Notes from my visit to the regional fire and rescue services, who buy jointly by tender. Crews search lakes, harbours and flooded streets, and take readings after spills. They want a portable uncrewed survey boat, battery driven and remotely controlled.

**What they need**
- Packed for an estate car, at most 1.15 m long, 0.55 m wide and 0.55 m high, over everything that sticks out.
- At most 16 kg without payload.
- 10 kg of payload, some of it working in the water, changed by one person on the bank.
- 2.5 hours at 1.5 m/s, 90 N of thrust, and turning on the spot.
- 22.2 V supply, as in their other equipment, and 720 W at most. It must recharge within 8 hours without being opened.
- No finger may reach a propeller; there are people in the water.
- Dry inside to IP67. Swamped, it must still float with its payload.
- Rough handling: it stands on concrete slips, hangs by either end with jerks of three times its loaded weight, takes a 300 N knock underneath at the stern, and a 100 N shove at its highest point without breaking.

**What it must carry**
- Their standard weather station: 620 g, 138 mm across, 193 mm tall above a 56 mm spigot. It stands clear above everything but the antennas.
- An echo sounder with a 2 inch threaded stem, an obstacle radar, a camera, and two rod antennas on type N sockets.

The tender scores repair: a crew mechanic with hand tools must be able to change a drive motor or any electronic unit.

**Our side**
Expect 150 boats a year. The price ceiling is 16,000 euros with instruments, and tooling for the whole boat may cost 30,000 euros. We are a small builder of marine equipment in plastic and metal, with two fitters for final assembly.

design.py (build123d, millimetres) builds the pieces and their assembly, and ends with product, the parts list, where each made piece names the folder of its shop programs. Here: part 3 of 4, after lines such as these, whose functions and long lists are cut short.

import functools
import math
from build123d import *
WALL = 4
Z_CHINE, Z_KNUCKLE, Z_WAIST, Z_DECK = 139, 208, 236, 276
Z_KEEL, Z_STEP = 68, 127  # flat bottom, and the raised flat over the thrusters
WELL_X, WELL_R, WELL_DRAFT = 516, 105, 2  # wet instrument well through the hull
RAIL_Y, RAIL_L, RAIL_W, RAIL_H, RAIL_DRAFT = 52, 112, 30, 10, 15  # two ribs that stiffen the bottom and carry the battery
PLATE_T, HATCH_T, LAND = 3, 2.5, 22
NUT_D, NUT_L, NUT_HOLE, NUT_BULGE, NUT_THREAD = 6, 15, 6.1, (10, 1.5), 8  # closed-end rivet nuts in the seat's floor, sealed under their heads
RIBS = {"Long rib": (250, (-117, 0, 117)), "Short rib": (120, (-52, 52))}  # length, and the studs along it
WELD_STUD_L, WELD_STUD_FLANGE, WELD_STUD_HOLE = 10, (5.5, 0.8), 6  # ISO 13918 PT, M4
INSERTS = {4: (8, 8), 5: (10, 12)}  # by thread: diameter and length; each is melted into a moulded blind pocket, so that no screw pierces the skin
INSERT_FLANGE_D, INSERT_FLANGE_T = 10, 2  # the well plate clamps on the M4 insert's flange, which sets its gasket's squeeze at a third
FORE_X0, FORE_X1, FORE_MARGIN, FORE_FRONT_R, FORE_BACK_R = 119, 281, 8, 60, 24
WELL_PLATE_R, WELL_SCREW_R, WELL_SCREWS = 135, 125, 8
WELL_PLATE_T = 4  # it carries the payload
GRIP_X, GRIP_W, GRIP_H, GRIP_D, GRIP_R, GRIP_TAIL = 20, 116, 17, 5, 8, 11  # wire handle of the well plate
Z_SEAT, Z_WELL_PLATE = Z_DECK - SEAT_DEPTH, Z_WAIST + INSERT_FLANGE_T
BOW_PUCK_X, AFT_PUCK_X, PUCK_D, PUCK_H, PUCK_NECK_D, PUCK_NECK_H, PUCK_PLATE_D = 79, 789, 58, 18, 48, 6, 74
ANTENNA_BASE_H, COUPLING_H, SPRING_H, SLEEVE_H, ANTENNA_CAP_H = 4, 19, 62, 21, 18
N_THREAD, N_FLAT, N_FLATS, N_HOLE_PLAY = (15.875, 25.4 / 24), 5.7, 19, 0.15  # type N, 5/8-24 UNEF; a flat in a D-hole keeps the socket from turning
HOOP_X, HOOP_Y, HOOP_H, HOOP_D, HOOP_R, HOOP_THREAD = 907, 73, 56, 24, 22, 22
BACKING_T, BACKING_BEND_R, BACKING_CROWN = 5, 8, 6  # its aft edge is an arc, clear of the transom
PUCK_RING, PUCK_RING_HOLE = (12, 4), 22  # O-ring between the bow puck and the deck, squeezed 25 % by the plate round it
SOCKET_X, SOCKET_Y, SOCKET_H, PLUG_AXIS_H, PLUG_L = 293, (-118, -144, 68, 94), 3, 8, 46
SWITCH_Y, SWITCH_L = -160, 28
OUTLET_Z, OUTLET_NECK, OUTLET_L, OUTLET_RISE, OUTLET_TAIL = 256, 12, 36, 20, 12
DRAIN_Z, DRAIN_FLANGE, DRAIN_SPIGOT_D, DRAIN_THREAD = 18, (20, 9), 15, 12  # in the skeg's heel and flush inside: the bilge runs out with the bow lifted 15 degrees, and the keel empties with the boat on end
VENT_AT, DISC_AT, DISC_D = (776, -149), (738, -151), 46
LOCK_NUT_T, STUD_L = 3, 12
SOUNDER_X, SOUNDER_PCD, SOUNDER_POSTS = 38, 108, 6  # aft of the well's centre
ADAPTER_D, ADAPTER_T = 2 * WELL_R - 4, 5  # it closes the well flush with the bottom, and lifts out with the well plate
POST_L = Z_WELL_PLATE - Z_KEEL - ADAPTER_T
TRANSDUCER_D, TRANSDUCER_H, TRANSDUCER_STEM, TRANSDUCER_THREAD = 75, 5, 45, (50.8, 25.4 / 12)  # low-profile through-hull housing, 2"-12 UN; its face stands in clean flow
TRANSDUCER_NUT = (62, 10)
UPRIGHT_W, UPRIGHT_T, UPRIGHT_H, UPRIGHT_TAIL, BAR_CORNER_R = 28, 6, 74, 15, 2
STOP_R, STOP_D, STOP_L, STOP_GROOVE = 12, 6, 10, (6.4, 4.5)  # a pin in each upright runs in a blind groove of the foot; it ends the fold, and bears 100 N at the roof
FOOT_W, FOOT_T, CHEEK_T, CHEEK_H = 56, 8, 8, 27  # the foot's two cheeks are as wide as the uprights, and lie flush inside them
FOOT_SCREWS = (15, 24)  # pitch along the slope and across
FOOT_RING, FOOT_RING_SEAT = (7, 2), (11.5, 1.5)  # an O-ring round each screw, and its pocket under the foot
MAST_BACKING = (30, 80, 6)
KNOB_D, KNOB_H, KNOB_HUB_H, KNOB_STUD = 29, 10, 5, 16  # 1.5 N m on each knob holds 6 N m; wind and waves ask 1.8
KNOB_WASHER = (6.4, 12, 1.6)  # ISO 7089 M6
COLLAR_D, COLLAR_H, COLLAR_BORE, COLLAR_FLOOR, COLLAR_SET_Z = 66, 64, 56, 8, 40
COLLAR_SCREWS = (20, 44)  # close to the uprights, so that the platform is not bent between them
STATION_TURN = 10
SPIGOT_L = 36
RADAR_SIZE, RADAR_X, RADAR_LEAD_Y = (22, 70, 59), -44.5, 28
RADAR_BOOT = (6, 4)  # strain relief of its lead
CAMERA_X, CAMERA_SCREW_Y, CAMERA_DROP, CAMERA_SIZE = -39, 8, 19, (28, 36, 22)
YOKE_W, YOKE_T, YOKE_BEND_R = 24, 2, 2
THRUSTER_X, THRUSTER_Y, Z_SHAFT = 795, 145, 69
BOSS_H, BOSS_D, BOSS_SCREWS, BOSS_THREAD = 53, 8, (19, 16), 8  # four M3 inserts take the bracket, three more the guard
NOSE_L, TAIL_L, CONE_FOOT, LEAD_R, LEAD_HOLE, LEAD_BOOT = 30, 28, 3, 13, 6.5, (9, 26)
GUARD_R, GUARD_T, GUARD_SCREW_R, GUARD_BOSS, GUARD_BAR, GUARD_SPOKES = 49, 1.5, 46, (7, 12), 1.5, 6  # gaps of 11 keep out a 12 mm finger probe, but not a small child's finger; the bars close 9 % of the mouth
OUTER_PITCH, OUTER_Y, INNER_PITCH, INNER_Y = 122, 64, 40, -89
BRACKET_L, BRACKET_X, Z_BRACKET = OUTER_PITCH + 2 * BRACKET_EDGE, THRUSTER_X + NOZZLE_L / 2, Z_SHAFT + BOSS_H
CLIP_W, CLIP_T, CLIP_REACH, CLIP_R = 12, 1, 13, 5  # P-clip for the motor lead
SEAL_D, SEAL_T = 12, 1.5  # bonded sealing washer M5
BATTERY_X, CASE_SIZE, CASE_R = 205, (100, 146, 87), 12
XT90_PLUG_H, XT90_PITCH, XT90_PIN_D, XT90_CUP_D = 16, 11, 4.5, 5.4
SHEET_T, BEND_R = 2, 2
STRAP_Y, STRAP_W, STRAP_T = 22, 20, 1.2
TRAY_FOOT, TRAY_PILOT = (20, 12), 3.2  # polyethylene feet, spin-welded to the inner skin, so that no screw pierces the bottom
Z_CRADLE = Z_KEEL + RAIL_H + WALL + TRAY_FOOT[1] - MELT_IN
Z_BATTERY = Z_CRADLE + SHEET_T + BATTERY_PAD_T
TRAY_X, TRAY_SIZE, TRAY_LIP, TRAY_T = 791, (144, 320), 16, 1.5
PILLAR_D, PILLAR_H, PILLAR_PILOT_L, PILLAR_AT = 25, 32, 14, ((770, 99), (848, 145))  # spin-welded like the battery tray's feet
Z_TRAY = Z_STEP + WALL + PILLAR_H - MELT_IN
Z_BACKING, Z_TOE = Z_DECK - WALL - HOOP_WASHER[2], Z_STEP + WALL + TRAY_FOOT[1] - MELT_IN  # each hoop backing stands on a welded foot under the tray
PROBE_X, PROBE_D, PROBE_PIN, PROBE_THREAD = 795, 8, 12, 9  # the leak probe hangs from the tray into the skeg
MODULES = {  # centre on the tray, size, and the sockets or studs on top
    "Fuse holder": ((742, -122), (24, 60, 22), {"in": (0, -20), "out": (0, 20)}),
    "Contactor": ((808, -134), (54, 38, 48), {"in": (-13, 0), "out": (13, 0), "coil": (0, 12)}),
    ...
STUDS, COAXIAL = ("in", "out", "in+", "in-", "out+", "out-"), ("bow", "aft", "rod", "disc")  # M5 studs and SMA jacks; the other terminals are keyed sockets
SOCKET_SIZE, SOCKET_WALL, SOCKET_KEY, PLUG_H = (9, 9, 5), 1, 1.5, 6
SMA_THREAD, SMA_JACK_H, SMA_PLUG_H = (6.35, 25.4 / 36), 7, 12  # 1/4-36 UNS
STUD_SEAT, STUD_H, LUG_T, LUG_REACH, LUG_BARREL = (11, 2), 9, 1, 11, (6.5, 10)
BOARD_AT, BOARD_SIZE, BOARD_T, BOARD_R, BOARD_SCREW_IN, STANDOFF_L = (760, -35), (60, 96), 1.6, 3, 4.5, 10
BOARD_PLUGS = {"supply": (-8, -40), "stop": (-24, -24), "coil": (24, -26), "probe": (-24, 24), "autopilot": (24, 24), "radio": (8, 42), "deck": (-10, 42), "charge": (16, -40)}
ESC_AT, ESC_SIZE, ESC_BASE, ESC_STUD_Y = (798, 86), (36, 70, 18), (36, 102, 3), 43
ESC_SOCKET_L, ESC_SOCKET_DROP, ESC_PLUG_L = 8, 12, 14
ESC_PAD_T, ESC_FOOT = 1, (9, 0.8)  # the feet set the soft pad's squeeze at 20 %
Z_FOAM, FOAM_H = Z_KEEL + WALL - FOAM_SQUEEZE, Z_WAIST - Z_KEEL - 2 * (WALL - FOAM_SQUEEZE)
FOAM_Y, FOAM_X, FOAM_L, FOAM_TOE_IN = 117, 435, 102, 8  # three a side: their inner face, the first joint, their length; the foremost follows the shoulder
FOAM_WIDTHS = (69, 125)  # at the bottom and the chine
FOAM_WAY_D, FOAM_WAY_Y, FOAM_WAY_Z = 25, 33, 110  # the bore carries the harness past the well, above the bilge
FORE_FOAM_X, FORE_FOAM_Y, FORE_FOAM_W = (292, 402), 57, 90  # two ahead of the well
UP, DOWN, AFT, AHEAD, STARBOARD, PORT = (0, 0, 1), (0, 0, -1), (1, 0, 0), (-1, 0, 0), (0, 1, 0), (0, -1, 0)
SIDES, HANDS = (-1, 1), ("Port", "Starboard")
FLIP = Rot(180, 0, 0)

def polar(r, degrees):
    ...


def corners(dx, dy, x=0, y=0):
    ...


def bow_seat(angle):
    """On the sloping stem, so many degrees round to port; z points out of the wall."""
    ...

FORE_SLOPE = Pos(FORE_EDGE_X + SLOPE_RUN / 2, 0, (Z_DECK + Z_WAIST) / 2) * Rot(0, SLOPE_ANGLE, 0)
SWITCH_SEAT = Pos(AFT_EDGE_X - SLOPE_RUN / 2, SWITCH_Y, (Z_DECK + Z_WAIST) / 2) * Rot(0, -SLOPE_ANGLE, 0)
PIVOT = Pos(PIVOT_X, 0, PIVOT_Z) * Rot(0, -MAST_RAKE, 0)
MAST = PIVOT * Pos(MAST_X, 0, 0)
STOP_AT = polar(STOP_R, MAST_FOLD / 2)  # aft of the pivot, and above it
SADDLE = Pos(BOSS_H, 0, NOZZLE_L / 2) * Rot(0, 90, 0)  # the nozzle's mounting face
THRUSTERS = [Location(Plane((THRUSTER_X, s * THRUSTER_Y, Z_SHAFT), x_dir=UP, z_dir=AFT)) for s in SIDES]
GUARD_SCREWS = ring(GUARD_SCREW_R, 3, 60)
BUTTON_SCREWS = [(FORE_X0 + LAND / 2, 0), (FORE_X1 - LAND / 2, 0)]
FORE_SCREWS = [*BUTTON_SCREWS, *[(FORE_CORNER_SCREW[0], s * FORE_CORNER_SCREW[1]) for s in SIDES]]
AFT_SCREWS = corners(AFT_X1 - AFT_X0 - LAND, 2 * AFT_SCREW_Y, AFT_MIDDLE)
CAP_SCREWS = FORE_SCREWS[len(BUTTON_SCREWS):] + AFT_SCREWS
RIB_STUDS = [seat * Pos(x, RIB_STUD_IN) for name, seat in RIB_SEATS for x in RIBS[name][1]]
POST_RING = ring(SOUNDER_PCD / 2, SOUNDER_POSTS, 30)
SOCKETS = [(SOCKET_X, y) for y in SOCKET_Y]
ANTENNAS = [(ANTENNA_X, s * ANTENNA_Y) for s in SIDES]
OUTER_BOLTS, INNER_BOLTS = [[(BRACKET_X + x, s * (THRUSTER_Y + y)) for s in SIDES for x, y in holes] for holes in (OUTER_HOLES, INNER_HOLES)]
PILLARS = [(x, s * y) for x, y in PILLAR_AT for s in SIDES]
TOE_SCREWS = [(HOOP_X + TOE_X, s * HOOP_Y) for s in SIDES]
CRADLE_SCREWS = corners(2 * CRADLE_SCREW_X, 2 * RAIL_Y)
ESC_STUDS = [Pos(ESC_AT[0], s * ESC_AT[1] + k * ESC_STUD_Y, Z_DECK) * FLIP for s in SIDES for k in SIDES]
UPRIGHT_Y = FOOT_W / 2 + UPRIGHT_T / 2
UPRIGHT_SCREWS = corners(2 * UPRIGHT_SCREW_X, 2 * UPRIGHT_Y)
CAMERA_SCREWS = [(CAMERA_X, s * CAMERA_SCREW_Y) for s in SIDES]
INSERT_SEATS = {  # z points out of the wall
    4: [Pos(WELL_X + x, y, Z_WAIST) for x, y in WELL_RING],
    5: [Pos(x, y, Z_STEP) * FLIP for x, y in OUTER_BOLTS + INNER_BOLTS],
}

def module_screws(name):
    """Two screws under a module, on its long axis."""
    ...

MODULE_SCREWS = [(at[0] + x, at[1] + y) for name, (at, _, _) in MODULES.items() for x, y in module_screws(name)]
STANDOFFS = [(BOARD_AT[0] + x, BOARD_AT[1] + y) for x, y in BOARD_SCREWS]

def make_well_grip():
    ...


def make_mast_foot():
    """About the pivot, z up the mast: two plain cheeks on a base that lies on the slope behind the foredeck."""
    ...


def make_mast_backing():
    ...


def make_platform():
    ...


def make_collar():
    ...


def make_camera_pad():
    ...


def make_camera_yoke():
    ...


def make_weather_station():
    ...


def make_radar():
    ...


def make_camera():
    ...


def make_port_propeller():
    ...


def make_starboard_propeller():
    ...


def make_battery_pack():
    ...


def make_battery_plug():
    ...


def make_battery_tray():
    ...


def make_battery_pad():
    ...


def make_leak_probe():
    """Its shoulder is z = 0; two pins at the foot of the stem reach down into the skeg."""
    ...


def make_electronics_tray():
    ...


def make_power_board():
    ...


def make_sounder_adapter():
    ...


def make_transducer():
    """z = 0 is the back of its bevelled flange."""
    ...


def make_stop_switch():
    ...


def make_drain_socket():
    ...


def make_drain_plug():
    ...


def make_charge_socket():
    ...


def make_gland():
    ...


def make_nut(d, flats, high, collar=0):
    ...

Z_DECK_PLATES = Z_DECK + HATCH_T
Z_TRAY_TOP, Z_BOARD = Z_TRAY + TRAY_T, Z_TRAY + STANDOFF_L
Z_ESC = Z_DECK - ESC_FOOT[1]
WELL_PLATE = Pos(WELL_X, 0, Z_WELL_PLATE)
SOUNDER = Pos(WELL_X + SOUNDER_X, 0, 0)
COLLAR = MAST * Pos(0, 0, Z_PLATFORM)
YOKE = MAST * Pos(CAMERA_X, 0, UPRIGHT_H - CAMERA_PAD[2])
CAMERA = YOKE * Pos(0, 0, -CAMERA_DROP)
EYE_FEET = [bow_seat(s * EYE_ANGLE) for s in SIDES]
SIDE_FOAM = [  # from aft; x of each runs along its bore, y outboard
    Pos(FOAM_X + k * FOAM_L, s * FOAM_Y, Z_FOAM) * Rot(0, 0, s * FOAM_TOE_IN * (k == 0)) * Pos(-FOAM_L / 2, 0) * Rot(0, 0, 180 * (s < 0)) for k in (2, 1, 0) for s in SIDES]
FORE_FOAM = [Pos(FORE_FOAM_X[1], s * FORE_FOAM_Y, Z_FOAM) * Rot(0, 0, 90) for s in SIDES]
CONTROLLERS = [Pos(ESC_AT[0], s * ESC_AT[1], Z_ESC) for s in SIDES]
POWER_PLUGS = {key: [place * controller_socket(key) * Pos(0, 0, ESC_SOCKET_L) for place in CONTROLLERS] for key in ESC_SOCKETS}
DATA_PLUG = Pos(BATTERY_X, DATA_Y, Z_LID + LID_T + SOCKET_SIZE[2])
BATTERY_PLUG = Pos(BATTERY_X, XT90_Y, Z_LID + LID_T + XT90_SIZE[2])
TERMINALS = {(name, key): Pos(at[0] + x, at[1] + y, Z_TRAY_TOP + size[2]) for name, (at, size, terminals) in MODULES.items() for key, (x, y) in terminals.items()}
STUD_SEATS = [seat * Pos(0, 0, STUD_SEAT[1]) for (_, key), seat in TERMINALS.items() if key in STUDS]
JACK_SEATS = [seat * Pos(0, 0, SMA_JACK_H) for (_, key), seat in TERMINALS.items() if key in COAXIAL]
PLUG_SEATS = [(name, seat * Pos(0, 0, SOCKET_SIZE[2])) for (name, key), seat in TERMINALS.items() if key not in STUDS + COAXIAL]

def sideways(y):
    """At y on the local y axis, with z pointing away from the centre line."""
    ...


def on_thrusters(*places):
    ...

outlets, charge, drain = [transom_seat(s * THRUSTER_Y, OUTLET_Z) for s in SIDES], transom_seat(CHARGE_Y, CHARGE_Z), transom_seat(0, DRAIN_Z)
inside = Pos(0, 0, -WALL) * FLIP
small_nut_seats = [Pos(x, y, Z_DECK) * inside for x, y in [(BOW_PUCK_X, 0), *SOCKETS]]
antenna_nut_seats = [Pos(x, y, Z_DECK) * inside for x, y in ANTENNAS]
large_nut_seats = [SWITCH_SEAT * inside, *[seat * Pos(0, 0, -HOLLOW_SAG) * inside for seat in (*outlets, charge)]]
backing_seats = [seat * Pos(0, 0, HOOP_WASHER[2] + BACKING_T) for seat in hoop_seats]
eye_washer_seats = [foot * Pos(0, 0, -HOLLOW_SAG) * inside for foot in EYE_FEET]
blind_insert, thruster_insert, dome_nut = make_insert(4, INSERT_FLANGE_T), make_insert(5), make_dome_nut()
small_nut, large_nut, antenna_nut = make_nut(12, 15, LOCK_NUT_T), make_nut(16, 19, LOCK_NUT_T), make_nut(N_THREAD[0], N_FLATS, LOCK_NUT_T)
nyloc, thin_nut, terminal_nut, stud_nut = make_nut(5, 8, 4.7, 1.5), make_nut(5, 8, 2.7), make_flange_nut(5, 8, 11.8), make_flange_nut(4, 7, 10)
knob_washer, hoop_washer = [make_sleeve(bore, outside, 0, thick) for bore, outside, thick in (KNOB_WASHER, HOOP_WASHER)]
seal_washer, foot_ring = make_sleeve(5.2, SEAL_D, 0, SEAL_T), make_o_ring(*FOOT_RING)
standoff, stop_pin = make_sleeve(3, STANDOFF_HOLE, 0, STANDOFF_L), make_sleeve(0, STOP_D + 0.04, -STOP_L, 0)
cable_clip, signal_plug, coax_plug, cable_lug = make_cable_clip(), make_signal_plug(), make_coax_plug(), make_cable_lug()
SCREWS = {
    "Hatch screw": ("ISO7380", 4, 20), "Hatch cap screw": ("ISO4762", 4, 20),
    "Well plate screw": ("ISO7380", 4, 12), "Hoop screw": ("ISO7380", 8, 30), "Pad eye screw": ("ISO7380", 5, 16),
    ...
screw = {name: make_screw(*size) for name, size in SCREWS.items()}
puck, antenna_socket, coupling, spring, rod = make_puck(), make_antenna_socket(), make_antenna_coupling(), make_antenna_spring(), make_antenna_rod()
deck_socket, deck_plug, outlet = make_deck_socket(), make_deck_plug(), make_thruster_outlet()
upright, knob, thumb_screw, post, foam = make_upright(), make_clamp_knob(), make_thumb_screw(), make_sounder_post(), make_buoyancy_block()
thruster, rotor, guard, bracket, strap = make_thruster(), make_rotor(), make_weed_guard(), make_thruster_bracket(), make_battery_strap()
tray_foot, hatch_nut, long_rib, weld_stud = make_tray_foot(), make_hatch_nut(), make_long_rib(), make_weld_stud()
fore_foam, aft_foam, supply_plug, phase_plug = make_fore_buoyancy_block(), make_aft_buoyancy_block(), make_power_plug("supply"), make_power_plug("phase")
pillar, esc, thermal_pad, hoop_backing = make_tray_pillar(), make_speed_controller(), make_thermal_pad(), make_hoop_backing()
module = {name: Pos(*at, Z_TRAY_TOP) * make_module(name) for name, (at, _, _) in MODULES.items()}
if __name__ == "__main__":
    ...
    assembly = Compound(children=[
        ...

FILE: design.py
        *[Pos(x, y, Z_DECK + ANTENNA_BASE_H + COUPLING_H) * spring for x, y in ANTENNAS],  # Antenna spring
        *[Pos(x, y, Z_DECK + ANTENNA_BASE_H + COUPLING_H + SPRING_H + SLEEVE_H) * rod for x, y in ANTENNAS],  # Antenna rod
        *[Pos(x, y, Z_DECK) * deck_socket for x, y in SOCKETS],  # Deck socket
        *[Pos(x, y, Z_DECK + SOCKET_H) * deck_plug for x, y in SOCKETS],  # Deck plug
        SWITCH_SEAT * make_stop_switch(),  # Stop switch-1
        *[seat * outlet for seat in outlets],  # Thruster outlet
        charge * make_charge_socket(),  # Charge socket-1
        drain * make_drain_socket(),  # Drain socket-1
        drain * Pos(0, 0, DRAIN_FLANGE[1]) * make_drain_plug(),  # Drain plug-1
        *[seat * antenna_nut for seat in antenna_nut_seats],  # Antenna nut
        *[seat * small_nut for seat in small_nut_seats],  # Small lock nut
        *[Pos(x, y, Z_DECK) * FLIP * small_nut for x, y in ((AFT_PUCK_X, 0), VENT_AT, DISC_AT)],  # Small lock nut
        *[seat * large_nut for seat in large_nut_seats],  # Large lock nut
        SOUNDER * Pos(0, 0, Z_WELL_PLATE) * FLIP * large_nut,  # Large lock nut-5

        WELL_PLATE * Location(Plane((GRIP_X, 0, WELL_PLATE_T), x_dir=STARBOARD, z_dir=AFT)) * make_well_grip(),  # Well grip-1
        *[WELL_PLATE * Pos(GRIP_X, s * GRIP_W / 2, WELL_PLATE_T) * thin_nut for s in SIDES],  # Grip nut
        *[WELL_PLATE * Pos(GRIP_X, s * GRIP_W / 2) * FLIP * nyloc for s in SIDES],  # Grip lock nut
        WELL_PLATE * Pos(SOUNDER_X, 0, WELL_PLATE_T) * make_gland(),  # Gland-1
        *[SOUNDER * Pos(x, y, Z_WELL_PLATE - POST_L) * post for x, y in POST_RING],  # Sounder post
        *[SOUNDER * Pos(x, y, Z_WELL_PLATE + WELL_PLATE_T) * dome_nut for x, y in POST_RING],  # Dome nut
        Pos(WELL_X, 0, Z_KEEL) * make_sounder_adapter(),  # Sounder adapter-1
        *[SOUNDER * Pos(x, y, Z_KEEL) * FLIP * screw["Adapter screw"] for x, y in POST_RING],  # Adapter screw
        SOUNDER * Pos(0, 0, Z_KEEL) * make_transducer(),  # Echo sounder-1
        SOUNDER * Pos(0, 0, Z_KEEL + ADAPTER_T) * make_nut(TRANSDUCER_THREAD[0], *TRANSDUCER_NUT),  # Sounder nut-1

        PIVOT * make_mast_foot(),  # Mast foot-1
        *[FORE_SLOPE * Pos(x, y, FOOT_RING_SEAT[1] / 2) * foot_ring for x, y in corners(*FOOT_SCREWS)],  # Foot O-ring
        FORE_SLOPE * Pos(0, 0, -WALL - MAST_BACKING[2]) * make_mast_backing(),  # Mast backing-1
        *[FORE_SLOPE * Pos(x, y, FOOT_T) * seal_washer for x, y in corners(*FOOT_SCREWS)],  # Sealing washer
        *[FORE_SLOPE * Pos(x, y, FOOT_T + SEAL_T) * screw["Foot screw"] for x, y in corners(*FOOT_SCREWS)],  # Foot screw
        *[PIVOT * Pos(STOP_AT[0], 0, STOP_AT[1]) * sideways(s * (FOOT_W / 2 + UPRIGHT_T)) * stop_pin for s in SIDES],  # Stop pin
        *[PIVOT * sideways(s * (FOOT_W / 2 + UPRIGHT_T)) * knob_washer for s in SIDES],  # Knob washer
        *[PIVOT * sideways(s * (FOOT_W / 2 + UPRIGHT_T + KNOB_WASHER[2])) * knob for s in SIDES],  # Clamp knob
        *[PIVOT * Pos(0, s * UPRIGHT_Y + UPRIGHT_T / 2, 0) * Rot(90, 0, 0) * upright for s in SIDES],  # Upright
        MAST * Pos(0, 0, UPRIGHT_H) * make_platform(),  # Platform-1
        *[COLLAR * Pos(x, y) * screw["Upright screw"] for x, y in UPRIGHT_SCREWS],  # Upright screw
        COLLAR * make_collar(),  # Collar-1
        *[MAST * Pos(x, y, UPRIGHT_H) * FLIP * screw["Collar screw"] for x, y in corners(*COLLAR_SCREWS)],  # Collar screw
        COLLAR * Pos(0, 0, COLLAR_H) * Rot(0, 0, STATION_TURN) * make_weather_station(),  # Weather station-1
        *[COLLAR * Rot(0, 0, 120 * k) * Pos(COLLAR_BORE / 2 - 0.1 + SCREWS["Station screw"][2], 0, COLLAR_SET_Z) * Rot(0, 90, 0) * screw["Station screw"] for k in range(3)],  # Station screw
        COLLAR * Pos(RADAR_X, 0, 0) * make_radar(),  # Radar-1
        YOKE * make_camera_pad(),  # Camera pad-1
        YOKE * FLIP * make_camera_yoke(),  # Camera yoke-1
        *[YOKE * Pos(0, y, -YOKE_T) * FLIP * screw["Radar screw"] for _, y in CAMERA_SCREWS],  # Radar screw
        CAMERA * make_camera(),  # Camera-1
        *[CAMERA * sideways(s * (CAMERA_SIZE[1] / 2 + YOKE_T)) * thumb_screw for s in SIDES],  # Thumb screw

        THRUSTERS[0] * thruster,  # Port thruster-1
        THRUSTERS[1] * thruster,  # Starboard thruster-1
        THRUSTERS[0] * rotor,  # Port rotor-1
        THRUSTERS[1] * rotor,  # Starboard rotor-1
        THRUSTERS[0] * make_port_propeller(),  # Port propeller-1
        THRUSTERS[1] * make_starboard_propeller(),  # Starboard propeller-1
        *[at * guard for at in on_thrusters(FLIP)],  # Weed guard

        *[at * screw["Guard screw"] for at in on_thrusters(*[Pos(x, y, -GUARD_T) * FLIP for x, y in GUARD_SCREWS])],  # Guard screw
        *[Pos(BRACKET_X, s * THRUSTER_Y, Z_BRACKET) * Rot(0, 0, 180 * (s < 0)) * bracket for s in SIDES],  # Thruster bracket
        *[Pos(x, y, Z_STEP) * screw["Boss screw"] for s in SIDES for x, y in corners(*BOSS_SCREWS, BRACKET_X, s * THRUSTER_Y)],  # Boss screw
        *[Pos(x, y, Z_BRACKET) * FLIP * screw["Thruster bolt"] for x, y in OUTER_BOLTS],  # Thruster bolt
        *[Pos(x, y, Z_BRACKET) * Rot(0, 0, 180 * (y < 0)) * cable_clip for x, y in INNER_BOLTS],  # Cable clip
        *[Pos(x, y, Z_BRACKET - CLIP_T) * FLIP * screw["Thruster bolt"] for x, y in INNER_BOLTS],  # Thruster bolt

        Pos(BATTERY_X, 0, Z_CRADLE) * make_battery_tray(),  # Battery tray-1
        *[Pos(BATTERY_X + x, y, Z_CRADLE - TRAY_FOOT[1]) * tray_foot for x, y in CRADLE_SCREWS],  # Tray foot
        *[Pos(BATTERY_X + x, y, Z_CRADLE + SHEET_T) * screw["Tray screw"] for x, y in CRADLE_SCREWS],  # Tray screw
        Pos(BATTERY_X, 0, Z_CRADLE + SHEET_T) * make_battery_pad(),  # Battery pad-1
        Pos(BATTERY_X, 0, Z_BATTERY) * make_battery_pack(),  # Battery pack-1
        BATTERY_PLUG * make_battery_plug(),  # Battery plug-1
        *[Pos(BATTERY_X, s * STRAP_Y, Z_CRADLE) * strap for s in SIDES],  # Battery strap

        *[Pos(x, y, Z_TRAY - PILLAR_H) * pillar for x, y in PILLARS],  # Tray pillar
        Pos(TRAY_X, 0, Z_TRAY) * make_electronics_tray(),  # Electronics tray-1
        Pos(PROBE_X, 0, Z_TRAY) * make_leak_probe(),  # Leak probe-1
        Pos(PROBE_X, 0, Z_TRAY_TOP) * make_nut(PROBE_D, 13, 4),  # Probe nut-1
        *[Pos(x, y, Z_TRAY_TOP) * screw["Tray screw"] for x, y in PILLARS],  # Tray screw
        *[Pos(x, y, Z_TOE - TRAY_FOOT[1]) * tray_foot for x, y in TOE_SCREWS],  # Tray foot
        *[Pos(x, y, Z_TOE + BACKING_T) * screw["Tray screw"] for x, y in TOE_SCREWS],  # Tray screw
        module["Fuse holder"],  # Fuse holder-1
        module["Contactor"],  # Contactor-1
        module["Current sensor"],  # Current sensor-1
        module["Autopilot"],  # Autopilot-1
        module["GNSS receiver"],  # GNSS receiver-1
        module["Data radio"],  # Data radio-1
        module["Control receiver"],  # Control receiver-1
        module["Payload hub"],  # Payload hub-1
        *[Pos(x, y, Z_TRAY) * FLIP * screw["Module screw"] for x, y in MODULE_SCREWS],  # Module screw
        *[seat * signal_plug for _, seat in [*PLUG_SEATS, ("Battery pack", DATA_PLUG)]],  # Signal plug
        *[seat * coax_plug for seat in JACK_SEATS],  # Coax plug
        *[seat * cable_lug for seat in STUD_SEATS],  # Cable lug
        *[seat * Pos(0, 0, LUG_T) * terminal_nut for seat in STUD_SEATS],  # Terminal nut
        *[Pos(x, y, Z_TRAY) * standoff for x, y in STANDOFFS],  # Standoff
        Pos(*BOARD_AT, Z_BOARD) * make_power_board(),  # Power board-1
        *[Pos(x, y, Z_BOARD + BOARD_T) * screw["Board screw"] for x, y in STANDOFFS],  # Board screw
        *[Pos(ESC_AT[0], s * ESC_AT[1], (Z_ESC + Z_DECK - ESC_PAD_T) / 2) * thermal_pad for s in SIDES],  # Thermal pad
        *[place * esc for place in CONTROLLERS],  # Speed controller
        *[seat * supply_plug for seat in POWER_PLUGS["supply"]],  # Supply plug
        *[seat * phase_plug for seat in POWER_PLUGS["phase"]],  # Phase plug
    ])

    # ============================================================ Order of assembly
    def copies(name, last, first=1):
        return [f"{name}-{k}" for k in range(first, last + 1)]

    def share(name, each, side):
        """One thruster's copies of a piece."""
        return copies(name, each * (side + 1), each * side + 1)

    def out_of(place):
        return tuple((place * Pos(0, 0, 1)).position - place.position)

    def put(names, way=None, travel=60):
        names = [names] if isinstance(names, str) else names
        return {"put": names, "from": way, "travel": travel} if way else {"put": names}

    def by_hatch(name, seat, back=16, *detour):
        """In through the nearer hatch, along under the deck, and on to its seat."""
        first = Vector(out_of(seat)) * back
        free = sum(map(Vector, detour), seat.position + first)
        hatch = Vector(BATTERY_X if free.X < WELL_X else TRAY_X, 0, min(free.Z, Z_DECK - 30))
        return {"put": [name], "path": [tuple(first), *detour, tuple(hatch - free), (0, 0, 170)]}

    def by_fore_hatch(name, middle):
        """A block of foam: down through the hatch, over the battery's rails, and aft round the well."""
        x, y, _ = middle.position
        hatch_x, z_over = (FORE_X0 + FORE_X1) / 2, Z_FOAM + RAIL_H + WALL
        beside_well = [(440, y, Z_FOAM)] * (x > 440) + [(345, math.copysign(150, y), Z_FOAM), (300, 0, Z_FOAM)]
        ahead_of_well = [(320, y, Z_FOAM), (235, y, z_over)]
        way = [Vector(p) for p in (middle.position, *(beside_well if abs(y) > FOAM_Y else ahead_of_well), (hatch_x, 0, z_over), (hatch_x, 0, Z_DECK + 20))]
        return {"put": [name], "path": [tuple(b - a) for a, b in zip(way, way[1:])]}

    def backing_steps(side):
        """Aft under the hatch's rim, up behind it, and inboard on to its foot; the upper washer slides in from the side."""
        n, s = side + 1, SIDES[side]
        return [
            {"put": [f"Tray foot-{n + 4}"], "path": [(0, 0, 30), (-10, 0, 0), (0, 0, 170)]},
            {"put": [f"Hoop backing-{n}"], "path": [(-1, s * 20, 0), (0, 0, -8), (-60, 0, 0), (0, 0, 170)]},
            put(f"Tray screw-{n + 8}", UP, 170),
            {"put": [f"Hoop washer-{n}"], "path": [(0, -s * 40, 0), (0, 0, -20), (-60, 0, 0), (0, 0, 60)]},
        ]

    def thruster_steps(side):
        n = side + 1
        return [
            {"group": f"thruster {n}", "steps": [
                put([f"{HANDS[side]} {part}-1" for part in ("thruster", "rotor", "propeller")]),
                put(f"Weed guard-{n}", AHEAD), put(share("Guard screw", 3, side), AHEAD), put(f"Thruster bracket-{n}", UP), put(share("Boss screw", 4, side), UP)]},
            put(f"@thruster {n}", DOWN, 130), put(share("Thruster bolt", 2, side), DOWN, 130), put(share("Cable clip", 2, side), DOWN, 130), put(share("Thruster bolt", 2, side + 2), DOWN, 130),
        ]

    mast_up, mast_down, slope_out = out_of(MAST), out_of(MAST * FLIP), out_of(FORE_SLOPE)
    hatch_nuts, data_plug = copies("Hatch nut", len(FORE_SCREWS + AFT_SCREWS)), f"Signal plug-{len(PLUG_SEATS) + 1}"
    deck_inserts, thruster_inserts = copies("Blind insert", len(INSERT_SEATS[4])), copies("Thruster insert", len(INSERT_SEATS[5]))
    fore_studs, rib_studs, all_studs = sum(seat.position.X < WELL_X for seat in RIB_STUDS), len(RIB_STUDS), len(RIB_STUDS + ESC_STUDS)
    order = [
        put("Hull-1"), put("Drain socket-1", out_of(drain)), put(deck_inserts, UP, 80), put(thruster_inserts, DOWN, 130),
        {"put": copies("Aft buoyancy block", 2), "path": [(100, 0, 59), (0, 0, 170)]},  # pushed down the ramp and under the midship deck
        *[by_fore_hatch(f"Buoyancy block-{k + 1}", place * Pos(0, FOAM_WIDTHS[1] / 2)) for k, place in enumerate(SIDE_FOAM)],
        put("Pad eye-1", out_of(bow_seat(0))), *[put(f"Pad eye screw-{k + 1}", out_of(foot)) for k, foot in enumerate(EYE_FEET)],
        *[by_hatch(f"{name}-{k + 1}", seat) for k, seat in enumerate(eye_washer_seats) for name in ("Sealing washer", "Pad eye nut")],
        put("Bow toggle-1", AHEAD), {"put": ["Toggle cord-1"], "in_place": "tied"},
        *backing_steps(0), *backing_steps(1),
        put("Stern hoop-1", UP), *[by_hatch(name, seat, 45, (0, -s * HOOP_Y, 0)) for k, (s, seat) in enumerate(zip(SIDES, backing_seats)) for name in (f"Hoop washer-{k + 3}", f"Hoop screw-{k + 1}")],
        put("Puck plate-1", UP), put("Puck O-ring-1", UP), put(["GNSS antenna-1", *copies("Deck socket", 4), *copies("Antenna socket", 2)], UP),
        *[put(name, out_of(seat), 200) for name, seat in zip(("Stop switch-1", *copies("Thruster outlet", 2), "Charge socket-1", "Drain plug-1"), (SWITCH_SEAT, *outlets, charge, drain))],
        *[by_hatch(f"Small lock nut-{k + 1}", seat) for k, seat in enumerate(small_nut_seats)],
        *[by_hatch(f"Antenna nut-{k + 1}", seat, SWITCH_L) for k, seat in enumerate(antenna_nut_seats)],
        *[by_hatch(f"Large lock nut-{k + 1}", seat, SWITCH_L) for k, seat in enumerate(large_nut_seats)],
        {"group": "foot", "steps": [put("Mast foot-1"), put(copies("Foot O-ring", 4), out_of(FORE_SLOPE * FLIP))]},
        put("@foot", slope_out, 120), by_hatch("Mast backing-1", FORE_SLOPE * inside, 30), put(copies("Sealing washer", 6, 3), slope_out, 120), put(copies("Foot screw", 4), slope_out, 120),
        *[by_fore_hatch(f"Fore buoyancy block-{k + 1}", place * Pos(0, (FORE_FOAM_X[1] - FORE_FOAM_X[0]) / 2)) for k, place in enumerate(FORE_FOAM)],
        put(hatch_nuts, UP, 30), *thruster_steps(0), *thruster_steps(1),
        put(copies("Tray pillar", 4) + copies("Tray foot", 4), UP, 240),
        {"group": "electronics", "steps": [
            put("Electronics tray-1"), put(copies("Standoff", 4), DOWN), put("Leak probe-1", DOWN), put("Probe nut-1", UP),
            put([f"{name}-1" for name in MODULES], UP), put(copies("Module screw", len(MODULE_SCREWS)), DOWN), put("Power board-1", UP), put(copies("Board screw", 4), UP)]},
        put("@electronics", UP, 300), put(copies("Tray screw", 8, 5), UP, 200),
        put(copies("Cable lug", len(STUD_SEATS)) + copies("Signal plug", len(PLUG_SEATS)) + copies("Coax plug", len(JACK_SEATS)), UP, 150), put(copies("Terminal nut", len(STUD_SEATS)), UP, 150),
        put("Battery tray-1", UP, 240), put(copies("Tray screw", 4), UP, 240), put("Battery pad-1", UP, 240),
        put("Battery pack-1", UP, 240), {"put": copies("Battery strap", 2), "in_place": "threaded"}, put(["Battery plug-1", data_plug], UP, 150),
        {"group": "mast", "steps": [
            put("Platform-1"), put(copies("Upright", 2), mast_down), put(copies("Upright screw", 4), mast_up), put("Collar-1", mast_up), put(copies("Collar screw", 4), mast_down, 100),
            put("Radar-1", mast_up, 80), put("Camera pad-1", mast_down, 100), put("Camera yoke-1", mast_down, 100), put(copies("Radar screw", 2), mast_down, 100),
            put("Camera-1", mast_down, 100), put("Thumb screw-1", PORT), put("Thumb screw-2", STARBOARD), put("Weather station-1", mast_up),
            *[put(f"Station screw-{k + 1}", out_of(MAST * Rot(0, 0, 120 * k) * Rot(0, 90, 0))) for k in range(3)]]},
        put("@mast", mast_up, 80),
        *[put(f"{name}-{k + 1}", (0, s, 0), 40) for name in ("Stop pin", "Knob washer", "Clamp knob") for k, s in enumerate(SIDES)],
        {"group": "grip", "steps": [put("Well grip-1"), put(copies("Grip nut", 2), DOWN)]},
        {"group": "adapter", "steps": [put("Sounder adapter-1"), put("Echo sounder-1", DOWN), put("Sounder nut-1", UP)]},
        {"group": "payload", "steps": [
            put("Well plate-1"), put("Gland-1", UP), put("Large lock nut-5", DOWN), put("@grip", UP), put(copies("Grip lock nut", 2), DOWN),
            put(copies("Sounder post", SOUNDER_POSTS), DOWN), put(copies("Dome nut", SOUNDER_POSTS), UP), put("@adapter", DOWN), put(copies("Adapter screw", SOUNDER_POSTS), DOWN)]},
        put("Well gasket-1", UP, 80),
        put("@payload", UP, 230), put(copies("Well plate screw", WELL_SCREWS), UP, 80),
        {"group": "aft hatch", "steps": [
            put("Aft plate-1"), put(copies("Weld stud", all_studs, fore_studs + 1), DOWN), put(["GNSS antenna-2", "Vent-1", "Disc antenna-1"], UP), put(copies("Small lock nut", 8, 6), DOWN),
            put(copies("Long rib", 3, 2), DOWN), put(copies("Stud nut", rib_studs, fore_studs + 1), DOWN),
            put(copies("Thermal pad", 2), DOWN), put(copies("Speed controller", 2), DOWN), put(copies("Stud nut", all_studs, rib_studs + 1), DOWN), put("Aft gasket-1", DOWN),
            *[{"put": copies(name, 2), "path": [(way * (ESC_SOCKET_L + 2), 0, 0), (0, 0, -40)]} for name, way in (("Supply plug", -1), ("Phase plug", 1))]]},  # with the plate held over the open hatch
        {"group": "fore hatch", "steps": [
            put("Fore plate-1"), put(copies("Weld stud", fore_studs), DOWN), put(["Short rib-1", "Long rib-1"], DOWN), put(copies("Stud nut", fore_studs), DOWN), put("Fore gasket-1", DOWN)]},
        put("@aft hatch", UP, 120), {"put": ["@fore hatch"], "path": [(0, 0, 45), (-290, 0, 0)]},
        put([*copies("Hatch cap screw", len(CAP_SCREWS)), *copies("Hatch screw", len(BUTTON_SCREWS))], UP, 40),  # the mast folds aft, out of the driver's way
        put(copies("Deck plug", 4), UP),
        *[put([f"Antenna {part}-{n}" for part in ("coupling", "spring", "rod")], UP) for n in (1, 2)],
    ]

    # ============================================================ Harness
    def cable(d, start, points, end, finish="black rubber", on=()):
        """Leaves its first point along start and reaches its last along end; an Axis is a point with its own heading; its first points move with the bodies named in on."""
        p = [q.position if isinstance(q, Axis) else Vector(q) for q in points]
        ways = [Vector(start), *[(b - a).normalized() + (c - b).normalized() for a, b, c in zip(p, p[1:], p[2:])], Vector(end)]
        ways = [q.direction if isinstance(q, Axis) else w for q, w in zip(points, ways)]
        return {"d": d, "finish": finish, "through": [[on[k] if k < len(on) else "boat", tuple(q), tuple(w.normalized())] for k, (q, w) in enumerate(zip(p, ways))]}

    def at(place, x, y, z):
        return (place * Pos(x, y, z)).position

    def terminal(name, key):
        if name == "Power board":
            return at(Pos(*BOARD_AT, Z_BOARD), *BOARD_PLUGS[key], BOARD_T)
        if key in STUDS:
            return at(TERMINALS[name, key], LUG_REACH, 0, STUD_SEAT[1] + LUG_BARREL[1])
        return at(TERMINALS[name, key], 0, 0, SMA_JACK_H + SMA_PLUG_H - 5 if key in COAXIAL else SOCKET_SIZE[2] + PLUG_H)

    def over(point, rise):
        return Vector(point) + Vector(0, 0, rise)

    def jumper(d, a, b, finish="grey rubber"):
        """An arch between two terminals that face up."""
        a, b = terminal(*a), terminal(*b)
        top = max(a.Z, b.Z) + min(math.hypot(a.X - b.X, a.Y - b.Y) / 2, 8 * d)
        return cable(d, UP, [a, ((a.X + b.X) / 2, (a.Y + b.Y) / 2, top), b], DOWN, finish)

    def to_tray(d, start, points, target, finish="grey rubber"):
        """Comes along its points, and drops on to a terminal."""
        goal = terminal(*target)
        back = (points[-1].position if isinstance(points[-1], Axis) else Vector(points[-1])) - goal
        back = Vector(back.X, back.Y, 0).normalized() * 5 * d
        return cable(d, start, [*points, over(goal + back, 5 * d + 4), goal], DOWN, finish)

    def passage(side, dy, dz):
        """From the fore compartment aft through the bores of the buoyancy blocks, so far off their axis."""
        aft, _, fore = SIDE_FOAM[side > 0::2]
        return [Axis((place * Pos(side * x, FOAM_WAY_Y + side * dy, FOAM_WAY_Z + dz)).position, place.x_axis.direction * side)
                for place, x in ((fore, -FOAM_L / 2 - 5), (aft, -1.5 * FOAM_L + 10), (aft, FOAM_L / 2 + 10))]

    RED, BLACK = "red rubber", "black rubber"
    z_plugs, z_esc, z_clips = Z_DECK + SOCKET_H + PLUG_AXIS_H, Z_ESC - ESC_SOCKET_DROP, Z_BRACKET - CLIP_R
    y_clips, mast_aft = THRUSTER_Y + INNER_Y + CLIP_REACH, out_of(MAST * Rot(0, 90, 0))
    plug_tails = [(x + PLUG_L, y, z_plugs) for x, y in SOCKETS]
    poles = [[at(BATTERY_PLUG, s * XT90_PITCH / 2, 0, 0), Axis(at(BATTERY_PLUG, s * XT90_PITCH / 2, 0, XT90_PLUG_H), UP)] for s in SIDES]
    # Rails and what hangs on them:
    #   22.2 V, 50 A  pack, with its own protection and balancing > XT90-S plug > 6 mm2 pair > 50 A fuse > contactor > current sensor > 4 mm2 pairs > XT60 plugs > two 40 A speed controllers
    #   cell temperature  the pack's thermistor > data plug on its lid > autopilot, which limits both throttles and can drop the contactor
    #   3 phases, 20 A peak  speed controller > MR60 plug > thruster outlet > 3 x 1.5 mm2 lead > thruster; no encoder, no brake
    #   22.2 V, 5 A  fuse holder > the power board's own fuse > stop switch > two converters, watchdog, coil driver, leak input:
    #                the stop switch is also the main switch; open, it drops the contactor and all logic, and the boat draws nothing
    #   22.2 V, 0.2 A  power board > contactor coil > the board's driver: the watchdog or the remote stop cuts both drives and leaves the radios on
    #   25.2 V, 3 A  charger > charge socket > the power board's fuse and blocking diode > pack side of the stop switch: 7 hours, with the hatches shut and the boat off
    #   12 V, 2 A  power board > data radio, and payload hub > deck sockets > weather station, camera, echo sounder, radar
    #   data  deck sockets > payload hub > autopilot (depth, wind, obstacles) and data radio (video); leak probe > power board > autopilot
    #   5 V, 2 A  power board > autopilot > GNSS receiver, control receiver, current sensor; throttle lines to both speed controllers
    # Red, black and white wires are single cores; grey leads and the black cables on deck have two or more, and a coaxial cable's screen is its way back
    # Eight plugs free the aft plate: supply, phases and throttle of each controller, and two SMA plugs; their leads let its front edge rise 100 mm for the hand
    # An outlet's tail is drawn up out of the open hatch and soldered to its plug there. The plugs on the power board's sockets are not drawn
    cables = [
        # drive current
        to_tray(5, UP, [*poles[0], (218, -72, 244), (268, -126, 192), *passage(-1, -4, -8), (700, -154, 208)], ("Fuse holder", "in"), RED),
        to_tray(5, UP, [*poles[1], (232, -66, 242), (274, -119, 192), *passage(-1, 4, -8), (700, -132, 204), (760, -104, 234)], ("Current sensor", "in-"), BLACK),
        jumper(5, ("Fuse holder", "out"), ("Contactor", "in"), RED),
        jumper(5, ("Contactor", "out"), ("Current sensor", "in+"), RED),
        *[to_tray(4, AHEAD, [at(plug, 0, 0, ESC_PLUG_L) + Vector(0, k, 0), *[(x + s * k, y - k, z) for x, y, z in loop]], ("Current sensor", key), finish)
          for s, plug, loop in zip(SIDES, POWER_PLUGS["supply"], ([(736, -62, 252), (772, -40, 238)], [(738, 58, 254), (750, -5, 248), (788, -32, 238)]))
          for k, key, finish in ((-3, "out+", RED), (3, "out-", BLACK))],
        *[cable(6, AFT, [at(plug, 0, 0, ESC_PLUG_L), Axis((858, s * 86, 246), (0.5, 0, -1)), Axis((877, s * 80, 190), DOWN), Axis((877, s * 112, 156), (0, s, 0)),
                         Axis((878, s * 144, 190), UP), Axis((877, s * 141, 226), UP), at(seat, 0, 0, -OUTLET_TAIL)], out_of(seat)) for s, plug, seat in zip(SIDES, POWER_PLUGS["phase"], outlets)],
        *[cable(LEAD_HOLE, out_of(tip), [tip.position, Axis((993, s * 155, 250), DOWN), (983, s * 146, 185), (950, s * 108, 128), Axis((870, s * y_clips, z_clips), AHEAD),
                                         Axis((782, s * y_clips, z_clips), AHEAD), Axis((738, s * 108, 100), (0, s, -0.45)), at(place, LEAD_R, 0, -LEAD_BOOT[1])], AFT)
          for s, place, tip in zip(SIDES, THRUSTERS, [seat * Pos(0, 0, OUTLET_NECK) * Rot(0, OUTLET_RISE, 0) * Pos(0, 0, OUTLET_L) for seat in outlets])],
        # logic supply, stop circuit and charging
        jumper(3, ("Fuse holder", "out"), ("Power board", "supply"), RED),
        jumper(3, ("Current sensor", "in-"), ("Power board", "supply"), BLACK),
        to_tray(3, UP, [terminal("Contactor", "coil"), (802, -104, 236)], ("Power board", "coil")),
        to_tray(4, out_of(SWITCH_SEAT * FLIP), [at(SWITCH_SEAT, 0, 0, -SWITCH_L), (720, -140, 226)], ("Power board", "stop")),
        to_tray(4, out_of(charge * FLIP), [at(charge, 0, 0, -STUD_L), (850, -182, 214), (784, -170, 208), (772, -120, 204)], ("Power board", "charge")),
        to_tray(3, UP, [(PROBE_X, 0, Z_TRAY + PROBE_THREAD), Axis((PROBE_X, 0, Z_TRAY + 28), UP), (768, -4, 210)], ("Power board", "probe")),
        jumper(3, ("Power board", "autopilot"), ("Autopilot", "power")),
        to_tray(3, UP, [terminal("Power board", "radio"), (782, 26, 208)], ("Data radio", "power")),
        to_tray(3, UP, [terminal("Power board", "deck"), (738, 30, 206), (728, 90, 210)], ("Payload hub", "power")),
        # signals
        jumper(3, ("Current sensor", "signal"), ("Autopilot", "sensor")),
        jumper(3, ("GNSS receiver", "data"), ("Autopilot", "gnss")),
        jumper(3, ("Data radio", "data"), ("Autopilot", "radio")),
        *[to_tray(3, UP, [terminal(*source), *points], target) for source, points, target in (
            (("Control receiver", "data"), [(818, 120, 212), (814, 76, 220)], ("Autopilot", "control")),
            (("Payload hub", "data"), [(756, 116, 214), (792, 40, 218)], ("Autopilot", "payload")))],
        jumper(3, ("Payload hub", "video"), ("Data radio", "video")),
        *[to_tray(3, (0, -s, 0), [(ESC_AT[0], s * (ESC_AT[1] - ESC_SIZE[1] / 2), z_esc), (786, s * 32, 261), (766, s * 31, 257), (752, s * 22, 240), (780, s * 12, 226)], ("Autopilot", key))
          for s, key in zip(SIDES, ("port", "starboard"))],
        to_tray(3, UP, [at(DATA_PLUG, 0, 0, PLUG_H), (216, 66, 232), (262, 118, 194), *passage(1, 0, 2), (700, 140, 212), (780, 100, 228), (812, 36, 222)], ("Autopilot", "battery")),
        *[to_tray(3, DOWN, [(x, y, Z_DECK - STUD_L), (x - 8, y * 0.85 + 18, 232), *([(280, 40, 216)] if y < 0 else []), (286, 118, 186 + 4 * k), *passage(1, *polar(10, 207 + 42 * k)), (696, 150, 198)], ("Payload hub", key))
          for k, ((x, y), key) in enumerate(zip(SOCKETS, ("station", "camera", "sounder", "radar")))],
        # coaxial cables
        to_tray(3, DOWN, [(BOW_PUCK_X, 0, Z_DECK + PLATE_T - STUD_L), (110, 30, 235), (220, 110, 195), *passage(1, 0, -5), (700, 136, 200)], ("GNSS receiver", "bow"), BLACK),
        to_tray(3, DOWN, [(AFT_PUCK_X, 0, Z_DECK_PLATES - STUD_L), (772, -16, 234), (738, -14, 228), (724, 32, 226), (734, 73, 226)], ("GNSS receiver", "aft"), BLACK),
        to_tray(3, DOWN, [(*DISC_AT, Z_DECK_PLATES - STUD_L), (734, -128, 246), (724, -60, 242), (730, 40, 238), (785, 74, 234)], ("Data radio", "disc"), BLACK),
        to_tray(3, DOWN, [(*ANTENNAS[0], Z_DECK - STUD_L), (712, -178, 232), (722, -90, 232), (770, 40, 226)], ("Data radio", "rod"), BLACK),
        to_tray(3, DOWN, [(*ANTENNAS[1], Z_DECK - STUD_L), (722, 180, 225)], ("Control receiver", "rod"), BLACK),
        # on deck; the sounder's arch leans to starboard, clear of the folded mast
        cable(7, UP, [at(SOUNDER, 0, 0, Z_KEEL + TRANSDUCER_STEM), Axis(at(SOUNDER, 0, 0, Z_WELL_PLATE + WELL_PLATE_T + 25), UP), Axis((558, 11, 287), (0.3, 0.8, 0.5)),
                      (569, 42, 302), (570, 70, 317), (548, 85, 338), (486, 86, 357), (444, 86, 353), (405, 82, 341), (374, 73, 305), plug_tails[2]], AHEAD),
        cable(4, mast_down, [at(COLLAR, 0, 0, COLLAR_H - SPIGOT_L - 10), at(COLLAR, 0, 0, -6), (344, 0, 344), (385, -22, 326), (408, -62, 296), (390, -106, 288), plug_tails[0]], AHEAD, on=["mast"] * 3),
        cable(4, mast_aft, [at(CAMERA, CAMERA_SIZE[0] / 2, 0, 0), (325, -10, 336), (372, -34, 316), (412, -62, 286), (402, -112, 266), (372, -142, 282), plug_tails[1]], AHEAD, on=["camera", "mast"]),
        cable(3.5, mast_down, [at(COLLAR, RADAR_X, RADAR_LEAD_Y, -RADAR_BOOT[1]), Axis(at(COLLAR, -34, 26, -20), (0.8, -0.3, -0.55)), (325, 14, 328), (358, 10, 300), (392, 30, 266),
                               (402, 66, 264), (376, 91, 282), plug_tails[3]], AHEAD, on=["mast"] * 3),
    ]

    # ============================================================ Pieces
    def made(name, material, finish, **more):
        return {name: {"folder": name.lower().replace(" ", "_"), "material": material, "finish": finish, **more}}

    def bought(name, what, finish=None, material=None, grams=None, threads=None, **more):
        given = {"finish": finish, "material": material, "grams": grams, "threads": threads, **more}
        return {name: {"bought": what, **{key: value for key, value in given.items() if value}}}

    def thread(male, d, start, end, pitch=None):
        return {"male": male, "d": d, "pitch": pitch or {3: 0.5, 4: 0.7, 5: 0.8, 6: 1, 8: 1.25, 12: 1.5, 16: 1.5}[d], "from": start, "to": end}

    def axial(male, d, z0, z1, points=((0, 0),), pitch=None):
        return [thread(male, d, (x, y, z0), (x, y, z1), pitch) for x, y in points]

    def module_threads(name):
        _, (_, _, high), terminals = MODULES[name]
        studs, jacks = [[point for key, point in terminals.items() if key in kind] for kind in (STUDS, COAXIAL)]
        return (axial(False, 3, 0, 8, module_screws(name)) + axial(True, 5, high + STUD_SEAT[1], high + STUD_SEAT[1] + STUD_H, studs)
                + axial(True, SMA_THREAD[0], high, high + SMA_JACK_H, jacks, SMA_THREAD[1]))

    SHEET, BAR, STAINLESS, ANODISED, ORANGE = "aluminium 5052-H32", "aluminium 6061-T6", "stainless steel 316", "aluminium", "#f4510b plastic"
    ANTENNA = "glass-fibre rod antenna, spring foot, type N plug"
    THRUSTER_NAMES = [f"underwater thruster, flooded brushless motor 22.2 V 350 W, 45 N, ducted 76 mm propeller, {hand} hand" for hand in ("left", "right")]
    thruster_threads = axial(False, 3, 0, BOSS_THREAD, GUARD_SCREWS) + [thread(False, 3, *(tuple(at(SADDLE, x, y, z)) for z in (0, -BOSS_THREAD))) for x, y in corners(*BOSS_SCREWS)]
    MODULE_NAMES = {
        "Fuse holder": ("MIDI fuse holder with 50 A 32 V fuse", 60), "Contactor": ("sealed DC contactor 100 A, coil 24 V 4 W", 190),
        "Current sensor": ("Hall current sensor 100 A with distribution terminals", 70), "Autopilot": ("autopilot with inertial sensor and compass, 5 V 2.5 W", 75),
        "GNSS receiver": ("dual-antenna RTK GNSS receiver 5 V 1.5 W", 85), "Data radio": ("data and video radio with LTE modem, 12 V 8 W", 140),
        "Control receiver": ("2.4 GHz control receiver 5 V 0.5 W", 20), "Payload hub": ("four-port serial and video server with fused 12 V outputs, 12 V 1 W", 30),
    }
    pieces = (
        made("Hull", "HDPE", ORANGE)
        | made("Stern hoop", "HDPE", ORANGE, threads=[thread(False, 8, (s * HOOP_Y, 0, 0), (s * HOOP_Y, HOOP_THREAD, 0)) for s in SIDES])
        | {k: v for name in ("Fore plate", "Aft plate", "Puck plate", "Mast backing", "Hoop backing", "Platform", "Camera yoke", "Battery tray", "Electronics tray")
           for k, v in made(name, SHEET, ANODISED).items()}
        | {k: v for name in RIBS for k, v in made(name, "aluminium 6063-T6", ANODISED).items()}
        | made("Tray pillar", "HDPE", "white plastic") | made("Tray foot", "HDPE", "white plastic")
        | {k: v for name in ("Well plate", "Mast foot", "Upright", "Collar", "Sounder post") for k, v in made(name, BAR, ANODISED).items()}
        | {k: v for name in ("Fore gasket", "Aft gasket", "Well gasket") for k, v in made(name, "foam", "black rubber").items()}  # closed-cell EPDM sponge
        | made("Battery pad", "rubber EPDM", "black rubber")
        | {k: v for name in ("Camera pad", "Sounder adapter") for k, v in made(name, "acetal (POM)", "black plastic").items()}
        | made("Thruster bracket", SHEET, ANODISED)
        | {k: v for name in ("Well grip", "Weed guard") for k, v in made(name, STAINLESS, "stainless steel").items()}
        | {k: v for name in ("Buoyancy block", "Fore buoyancy block", "Aft buoyancy block") for k, v in made(name, "foam", "white plastic").items()}  # closed-cell polyethylene foam
        | made("Thermal pad", "silicone", "grey rubber")  # a soft, heat-conducting grade
        | made("Power board", "FR4", "green plastic")
        | {name: {"bought": f"{kind} {'' if kind == 'TAPPING' else 'M'}{d}x{length}", "finish": "stainless steel", "material": STAINLESS} for name, (kind, d, length) in SCREWS.items()}
        | {name: {"bought": what, "finish": "stainless steel", "material": STAINLESS} for name, what in {
            "Pad eye nut": "DIN1587 M5", "Dome nut": "DIN1587 M5", "Grip nut": "ISO4035 M5", "Grip lock nut": "ISO7040 M5", "Probe nut": "ISO4035 M8",
            "Knob washer": "ISO7089 M6", "Standoff": f"STANDOFF M3x{STANDOFF_L}"}.items()}
        | bought("Stop pin", f"grooved pin ISO 8740 {STOP_D} x {STOP_L}", "stainless steel", "stainless steel 303", 3)
        | bought("Puck O-ring", "ORING {}x{}".format(*PUCK_RING), material="rubber EPDM") | bought("Foot O-ring", "ORING {}x{}".format(*FOOT_RING), material="rubber EPDM")
        | bought("Hoop washer", "self-centring bonded sealing washer M8", "stainless steel", STAINLESS, 3)
        | bought("Cable clip", "rubber-lined P-clip DIN 3016, 6 x 12", "stainless steel", STAINLESS, 3)
        | bought("Gland", "GLAND M16", "black plastic")
        | bought("Blind insert", "diamond-knurled heat-set insert M4 with flange, for soft plastics", "stainless steel", STAINLESS, 3, axial(False, 4, INSERT_FLANGE_T, -INSERTS[4][1]))

        | bought("Hatch nut", "closed-end rivet nut M4 for plastics, with spacer head and under-head seal, grip 3 to 5", "stainless steel", STAINLESS, 5,
                 axial(False, 4, -WALL - NUT_BULGE[1], -WALL - NUT_BULGE[1] - NUT_THREAD), set=True)
        | bought("Weld stud", f"capacitor-discharge weld stud ISO 13918 PT M4 x {WELD_STUD_L}, AlMg3", ANODISED, SHEET, 0.4, axial(True, 4, WELD_STUD_FLANGE[1], WELD_STUD_L))
        | bought("Stud nut", "serrated flange nut M4", "stainless steel", STAINLESS, 1.2, axial(False, 4, 0, 4))
        | bought("Thruster insert", "diamond-knurled heat-set insert M5, for soft plastics", "stainless steel", STAINLESS, 6, axial(False, 5, 0, -INSERTS[5][1]))
        | bought("Sealing washer", "self-centring bonded sealing washer M5", "stainless steel", STAINLESS, 1)
        | bought("Small lock nut", "gland lock nut M12 x 1.5", "nickel", "brass C360", 2, axial(False, 12, 0, LOCK_NUT_T))
        | bought("Large lock nut", "gland lock nut M16 x 1.5", "nickel", "brass C360", 3, axial(False, 16, 0, LOCK_NUT_T))
        | bought("Antenna nut", "type N jam nut 5/8-24", "nickel", "brass C360", 3, axial(False, N_THREAD[0], 0, LOCK_NUT_T, pitch=N_THREAD[1]))
        | bought("Pad eye", "kayak pad eye", "black plastic", "PA6-GF30", 6) | bought("Bow toggle", "kayak toggle handle", "black plastic", "PVC", 28)
        | bought("Toggle cord", "braided polyester cord 3.5 mm", "black fabric", "fabric", 2)
        | bought("GNSS antenna", "active GNSS antenna, stud mount with O-ring", "white plastic", "ASA", 55, axial(True, 12, 0, -STUD_L))
        | bought("Disc antenna", "flat LTE antenna, stud mount with O-ring", "black plastic", "ASA", 12, axial(True, 12, 0, -STUD_L))
        | bought("Vent", "membrane vent M12 x 1.5 with O-ring", "white plastic", "PA6", 4, axial(True, 12, 0, -STUD_L))
        | bought("Drain socket", "spin-weld tank fitting M12 x 1.5", "black plastic", "HDPE", 2, axial(False, 12, DRAIN_FLANGE[1], -WALL))
        | bought("Drain plug", "winged drain plug M12 x 1.5 with O-ring", "black plastic", "PA6", 3, axial(True, 12, 0, -DRAIN_THREAD))
        | bought("Charge socket", "charging socket IP68 with screw cap and O-ring, keyed, 2 poles 10 A", "black plastic", "PA6", 18, axial(True, 16, 0, -STUD_L))
        | bought("Stop switch", "latching main and stop switch IP67 with O-ring, 36 V 10 A", "black plastic", "PA6", 25, axial(True, 16, 0, -STUD_L))
        | bought("Thruster outlet", "angled bulkhead connector with tail, field-wireable plug and O-ring, IP68, 3 poles 30 A", "nickel", "brass C360", 45, axial(True, 16, 0, -OUTLET_TAIL))
        | bought("Deck socket", "M12 panel socket IP68 with O-ring, 8 poles 2 A", "nickel", "brass C360", 10, axial(True, 12, 0, -STUD_L) + axial(True, 12, SOCKET_H, SOCKET_H + 6, pitch=1))
        | bought("Deck plug", "field-wireable M12 elbow plug IP68, 8 poles 2 A", "nickel", "brass C360", 24, axial(False, 12, 0, 7, pitch=1))
        | bought("Antenna socket", "type N bulkhead socket for a D-hole, with O-ring", "nickel", "brass C360", 30,
                 axial(True, N_THREAD[0], 0, -STUD_L, pitch=N_THREAD[1]) + axial(True, N_THREAD[0], ANTENNA_BASE_H, STUD_L, pitch=N_THREAD[1]))
        | bought("Antenna coupling", ANTENNA, "nickel", "brass C360", 25, axial(False, N_THREAD[0], 0, STUD_L - ANTENNA_BASE_H + 1, pitch=N_THREAD[1]))
        | bought("Antenna spring", ANTENNA, "black rubber", "stainless steel 304", 60) | bought("Antenna rod", ANTENNA, "#9c9c98 plastic", "PBT-GF30", 55)
        | bought("Weather station", "ultrasonic weather station IP65, 12 V 0.7 W", "white plastic", "ASA", 620)
        | bought("Radar", "77 GHz obstacle radar IP67, 12 V 2.5 W", "#2c2c2c plastic", "PBT-GF30", 110, axial(False, 3, 0, 8, [(x - RADAR_X, y) for x, y in CAMERA_SCREWS]))
        | bought("Camera", "video camera IP67, 12 V 1.5 W", "#3a3a38 paint", BAR, 45, [thread(False, 3, (0, s * CAMERA_SIZE[1] / 2, 0), (0, s * (CAMERA_SIZE[1] / 2 - 8), 0)) for s in SIDES])
        | bought("Thumb screw", "thumb screw M3 x 8", "black plastic", STAINLESS, 2, axial(True, 3, 0, -8))
        | bought("Clamp knob", "star knob with stud M6", "black plastic", STAINLESS, 14, axial(True, 6, 0, -KNOB_STUD))
        | bought("Echo sounder", "200 kHz echo sounder, low-profile through-hull housing, 12 V 2 W", "black plastic", "PVC", 240,
                 axial(True, TRANSDUCER_THREAD[0], 0, TRANSDUCER_STEM, pitch=TRANSDUCER_THREAD[1]))
        | bought("Sounder nut", "hull nut 2 inch, 12 UN", "black plastic", "PA6-GF30", 18, axial(False, TRANSDUCER_THREAD[0], 0, TRANSDUCER_NUT[1], pitch=TRANSDUCER_THREAD[1]))
        | {k: v for hand, what in zip(HANDS, THRUSTER_NAMES)
           for k, v in (bought(f"{hand} thruster", what, "black plastic", "PC", 240, thruster_threads) | bought(f"{hand} rotor", what, "stainless steel", "stainless steel 430", 76)
                        | bought(f"{hand} propeller", what, "black plastic", "PC", 24)).items()}
        | bought("Battery pack", "sealed lithium-ion battery pack 6S4P 22.2 V 20 Ah, IP67, with 60 A protection board (BMS), thermistor, XT90 and data sockets", "black plastic", "PC-ABS V0", 2150)
        | bought("Supply plug", "XT60 plug, keyed, 2 poles 30 A", "yellow plastic", "PA6", 4) | bought("Phase plug", "MR60 plug, keyed, 3 poles 30 A", "yellow plastic", "PA6", 6)
        | bought("Signal plug", "keyed wire-to-board plug, 5 A", "white plastic", "PA6", 1)
        | bought("Coax plug", "SMA crimp plug", "brass", "brass C360", 3, axial(False, SMA_THREAD[0], 0, 2 - SMA_JACK_H, pitch=SMA_THREAD[1]))
        | bought("Terminal nut", "serrated flange nut DIN 6923 M5", "stainless steel", STAINLESS, 2, axial(False, 5, 0, 5))
        | bought("Cable lug", "angled crimp lug M5, 10 mm2, tinned", "nickel", "copper", 3)
        | bought("Battery plug", "XT90-S anti-spark plug 90 A", "yellow plastic", "PA6", 9)
        | bought("Battery strap", "webbing strap 20 mm with cam buckle", "black fabric", "fabric", 18)
        | bought("Leak probe", "bilge water probe, two pins on a stem, M8", "blue plastic", "PVC", 14, axial(True, PROBE_D, 0, PROBE_THREAD))
        | bought("Speed controller", "potted reversible brushless speed controller with XT60 and MR60 sockets, 26 V 40 A", "#27407a paint", BAR, 90)
        | {k: v for name, (what, grams) in MODULE_NAMES.items() for k, v in bought(name, what, "dark grey plastic", "PC", grams, module_threads(name)).items()}
    )

    AXES = ("port propeller", "starboard propeller")
    product = {
        "name": "Portable uncrewed survey boat",
        "yearly": 150,
        "pieces": pieces,
        "bodies": {
            "boat": ["Hull-1"], "port rotor": ["Port rotor-1", "Port propeller-1"], "starboard rotor": ["Starboard rotor-1", "Starboard propeller-1"],
            "mast": [*copies("Upright", 2), *copies("Stop pin", 2), "Platform-1", *copies("Upright screw", 4), "Collar-1", *copies("Collar screw", 4), "Weather station-1", *copies("Station screw", 3),
                     "Radar-1", "Camera pad-1", "Camera yoke-1", *copies("Radar screw", 2)],
            "camera": ["Camera-1", *copies("Thumb screw", 2)],
        },
        # Hatch and well plate screws go in with grease. The thrusters' screws have a polyamide patch, and their M3s take 0.3 N m: liquid threadlocker would craze the PC
        # The mast's and the deck fittings' screws go in with threadlocker, and the fittings are bedded in butyl; all other screws go in dry
        "joins": [
            *[[name, "Hull-1", "press"] for name in deck_inserts + thruster_inserts],  # knurled and melted in
            *[[name, "Hull-1", "weld"] for name in copies("Tray pillar", 4) + copies("Tray foot", 6)],  # spin-welded through the hatches, in a template and to a depth stop
            ["Drain socket-1", "Hull-1", "weld"],  # spin-welded from outside
            *[[name, "Hull-1", "stake"] for name in hatch_nuts],  # set with the rivet tool
            *[[name, "Fore plate-1" if k < fore_studs else "Aft plate-1", "weld"] for k, name in enumerate(copies("Weld stud", all_studs))],  # stud welds by capacitor discharge, in a template
            *[[f"{end} gasket-1", f"{end} plate-1", "glue"] for end in ("Fore", "Aft")],  # contact adhesive keeps each gasket on its plate while the hatch is open
            *[[f"Antenna spring-{n}", f"Antenna {part}-{n}", "crimp"] for n in (1, 2) for part in ("coupling", "rod")],  # joined by the antenna's maker
            ["Toggle cord-1", "Pad eye-1", "tie"],  # a closed loop that runs free through the eye
            ["Toggle cord-1", "Bow toggle-1", "tie"],
            *[[f"Signal plug-{k + 1}", f"{name}-1", "press"] for k, (name, _) in enumerate(PLUG_SEATS)], [data_plug, "Battery pack-1", "press"],  # latched
            *[[f"{name} plug-{n}", f"Speed controller-{n}", "press"] for name in ("Supply", "Phase") for n in (1, 2)],  # held by their spring contacts
            *[[name, "Hull-1", "clamp"] for name in (*copies("Buoyancy block", 6), *copies("Fore buoyancy block", 2), *copies("Aft buoyancy block", 2))],  # cut 3 mm too tall and wedged between deck and bottom, with no screw
            *[[f"Stop pin-{n}", f"Upright-{n}", "press"] for n in (1, 2)],  # the raised edges of its grooves bite
            *[[name, "Electronics tray-1", "press"] for name in copies("Standoff", 4)],  # self-clinching
            ["Battery plug-1", "Battery pack-1", "press"],  # held by its spring contacts, and pulled by hand
            *[[name, "Battery tray-1", "tie"] for name in copies("Battery strap", 2)],  # buckled
        ],
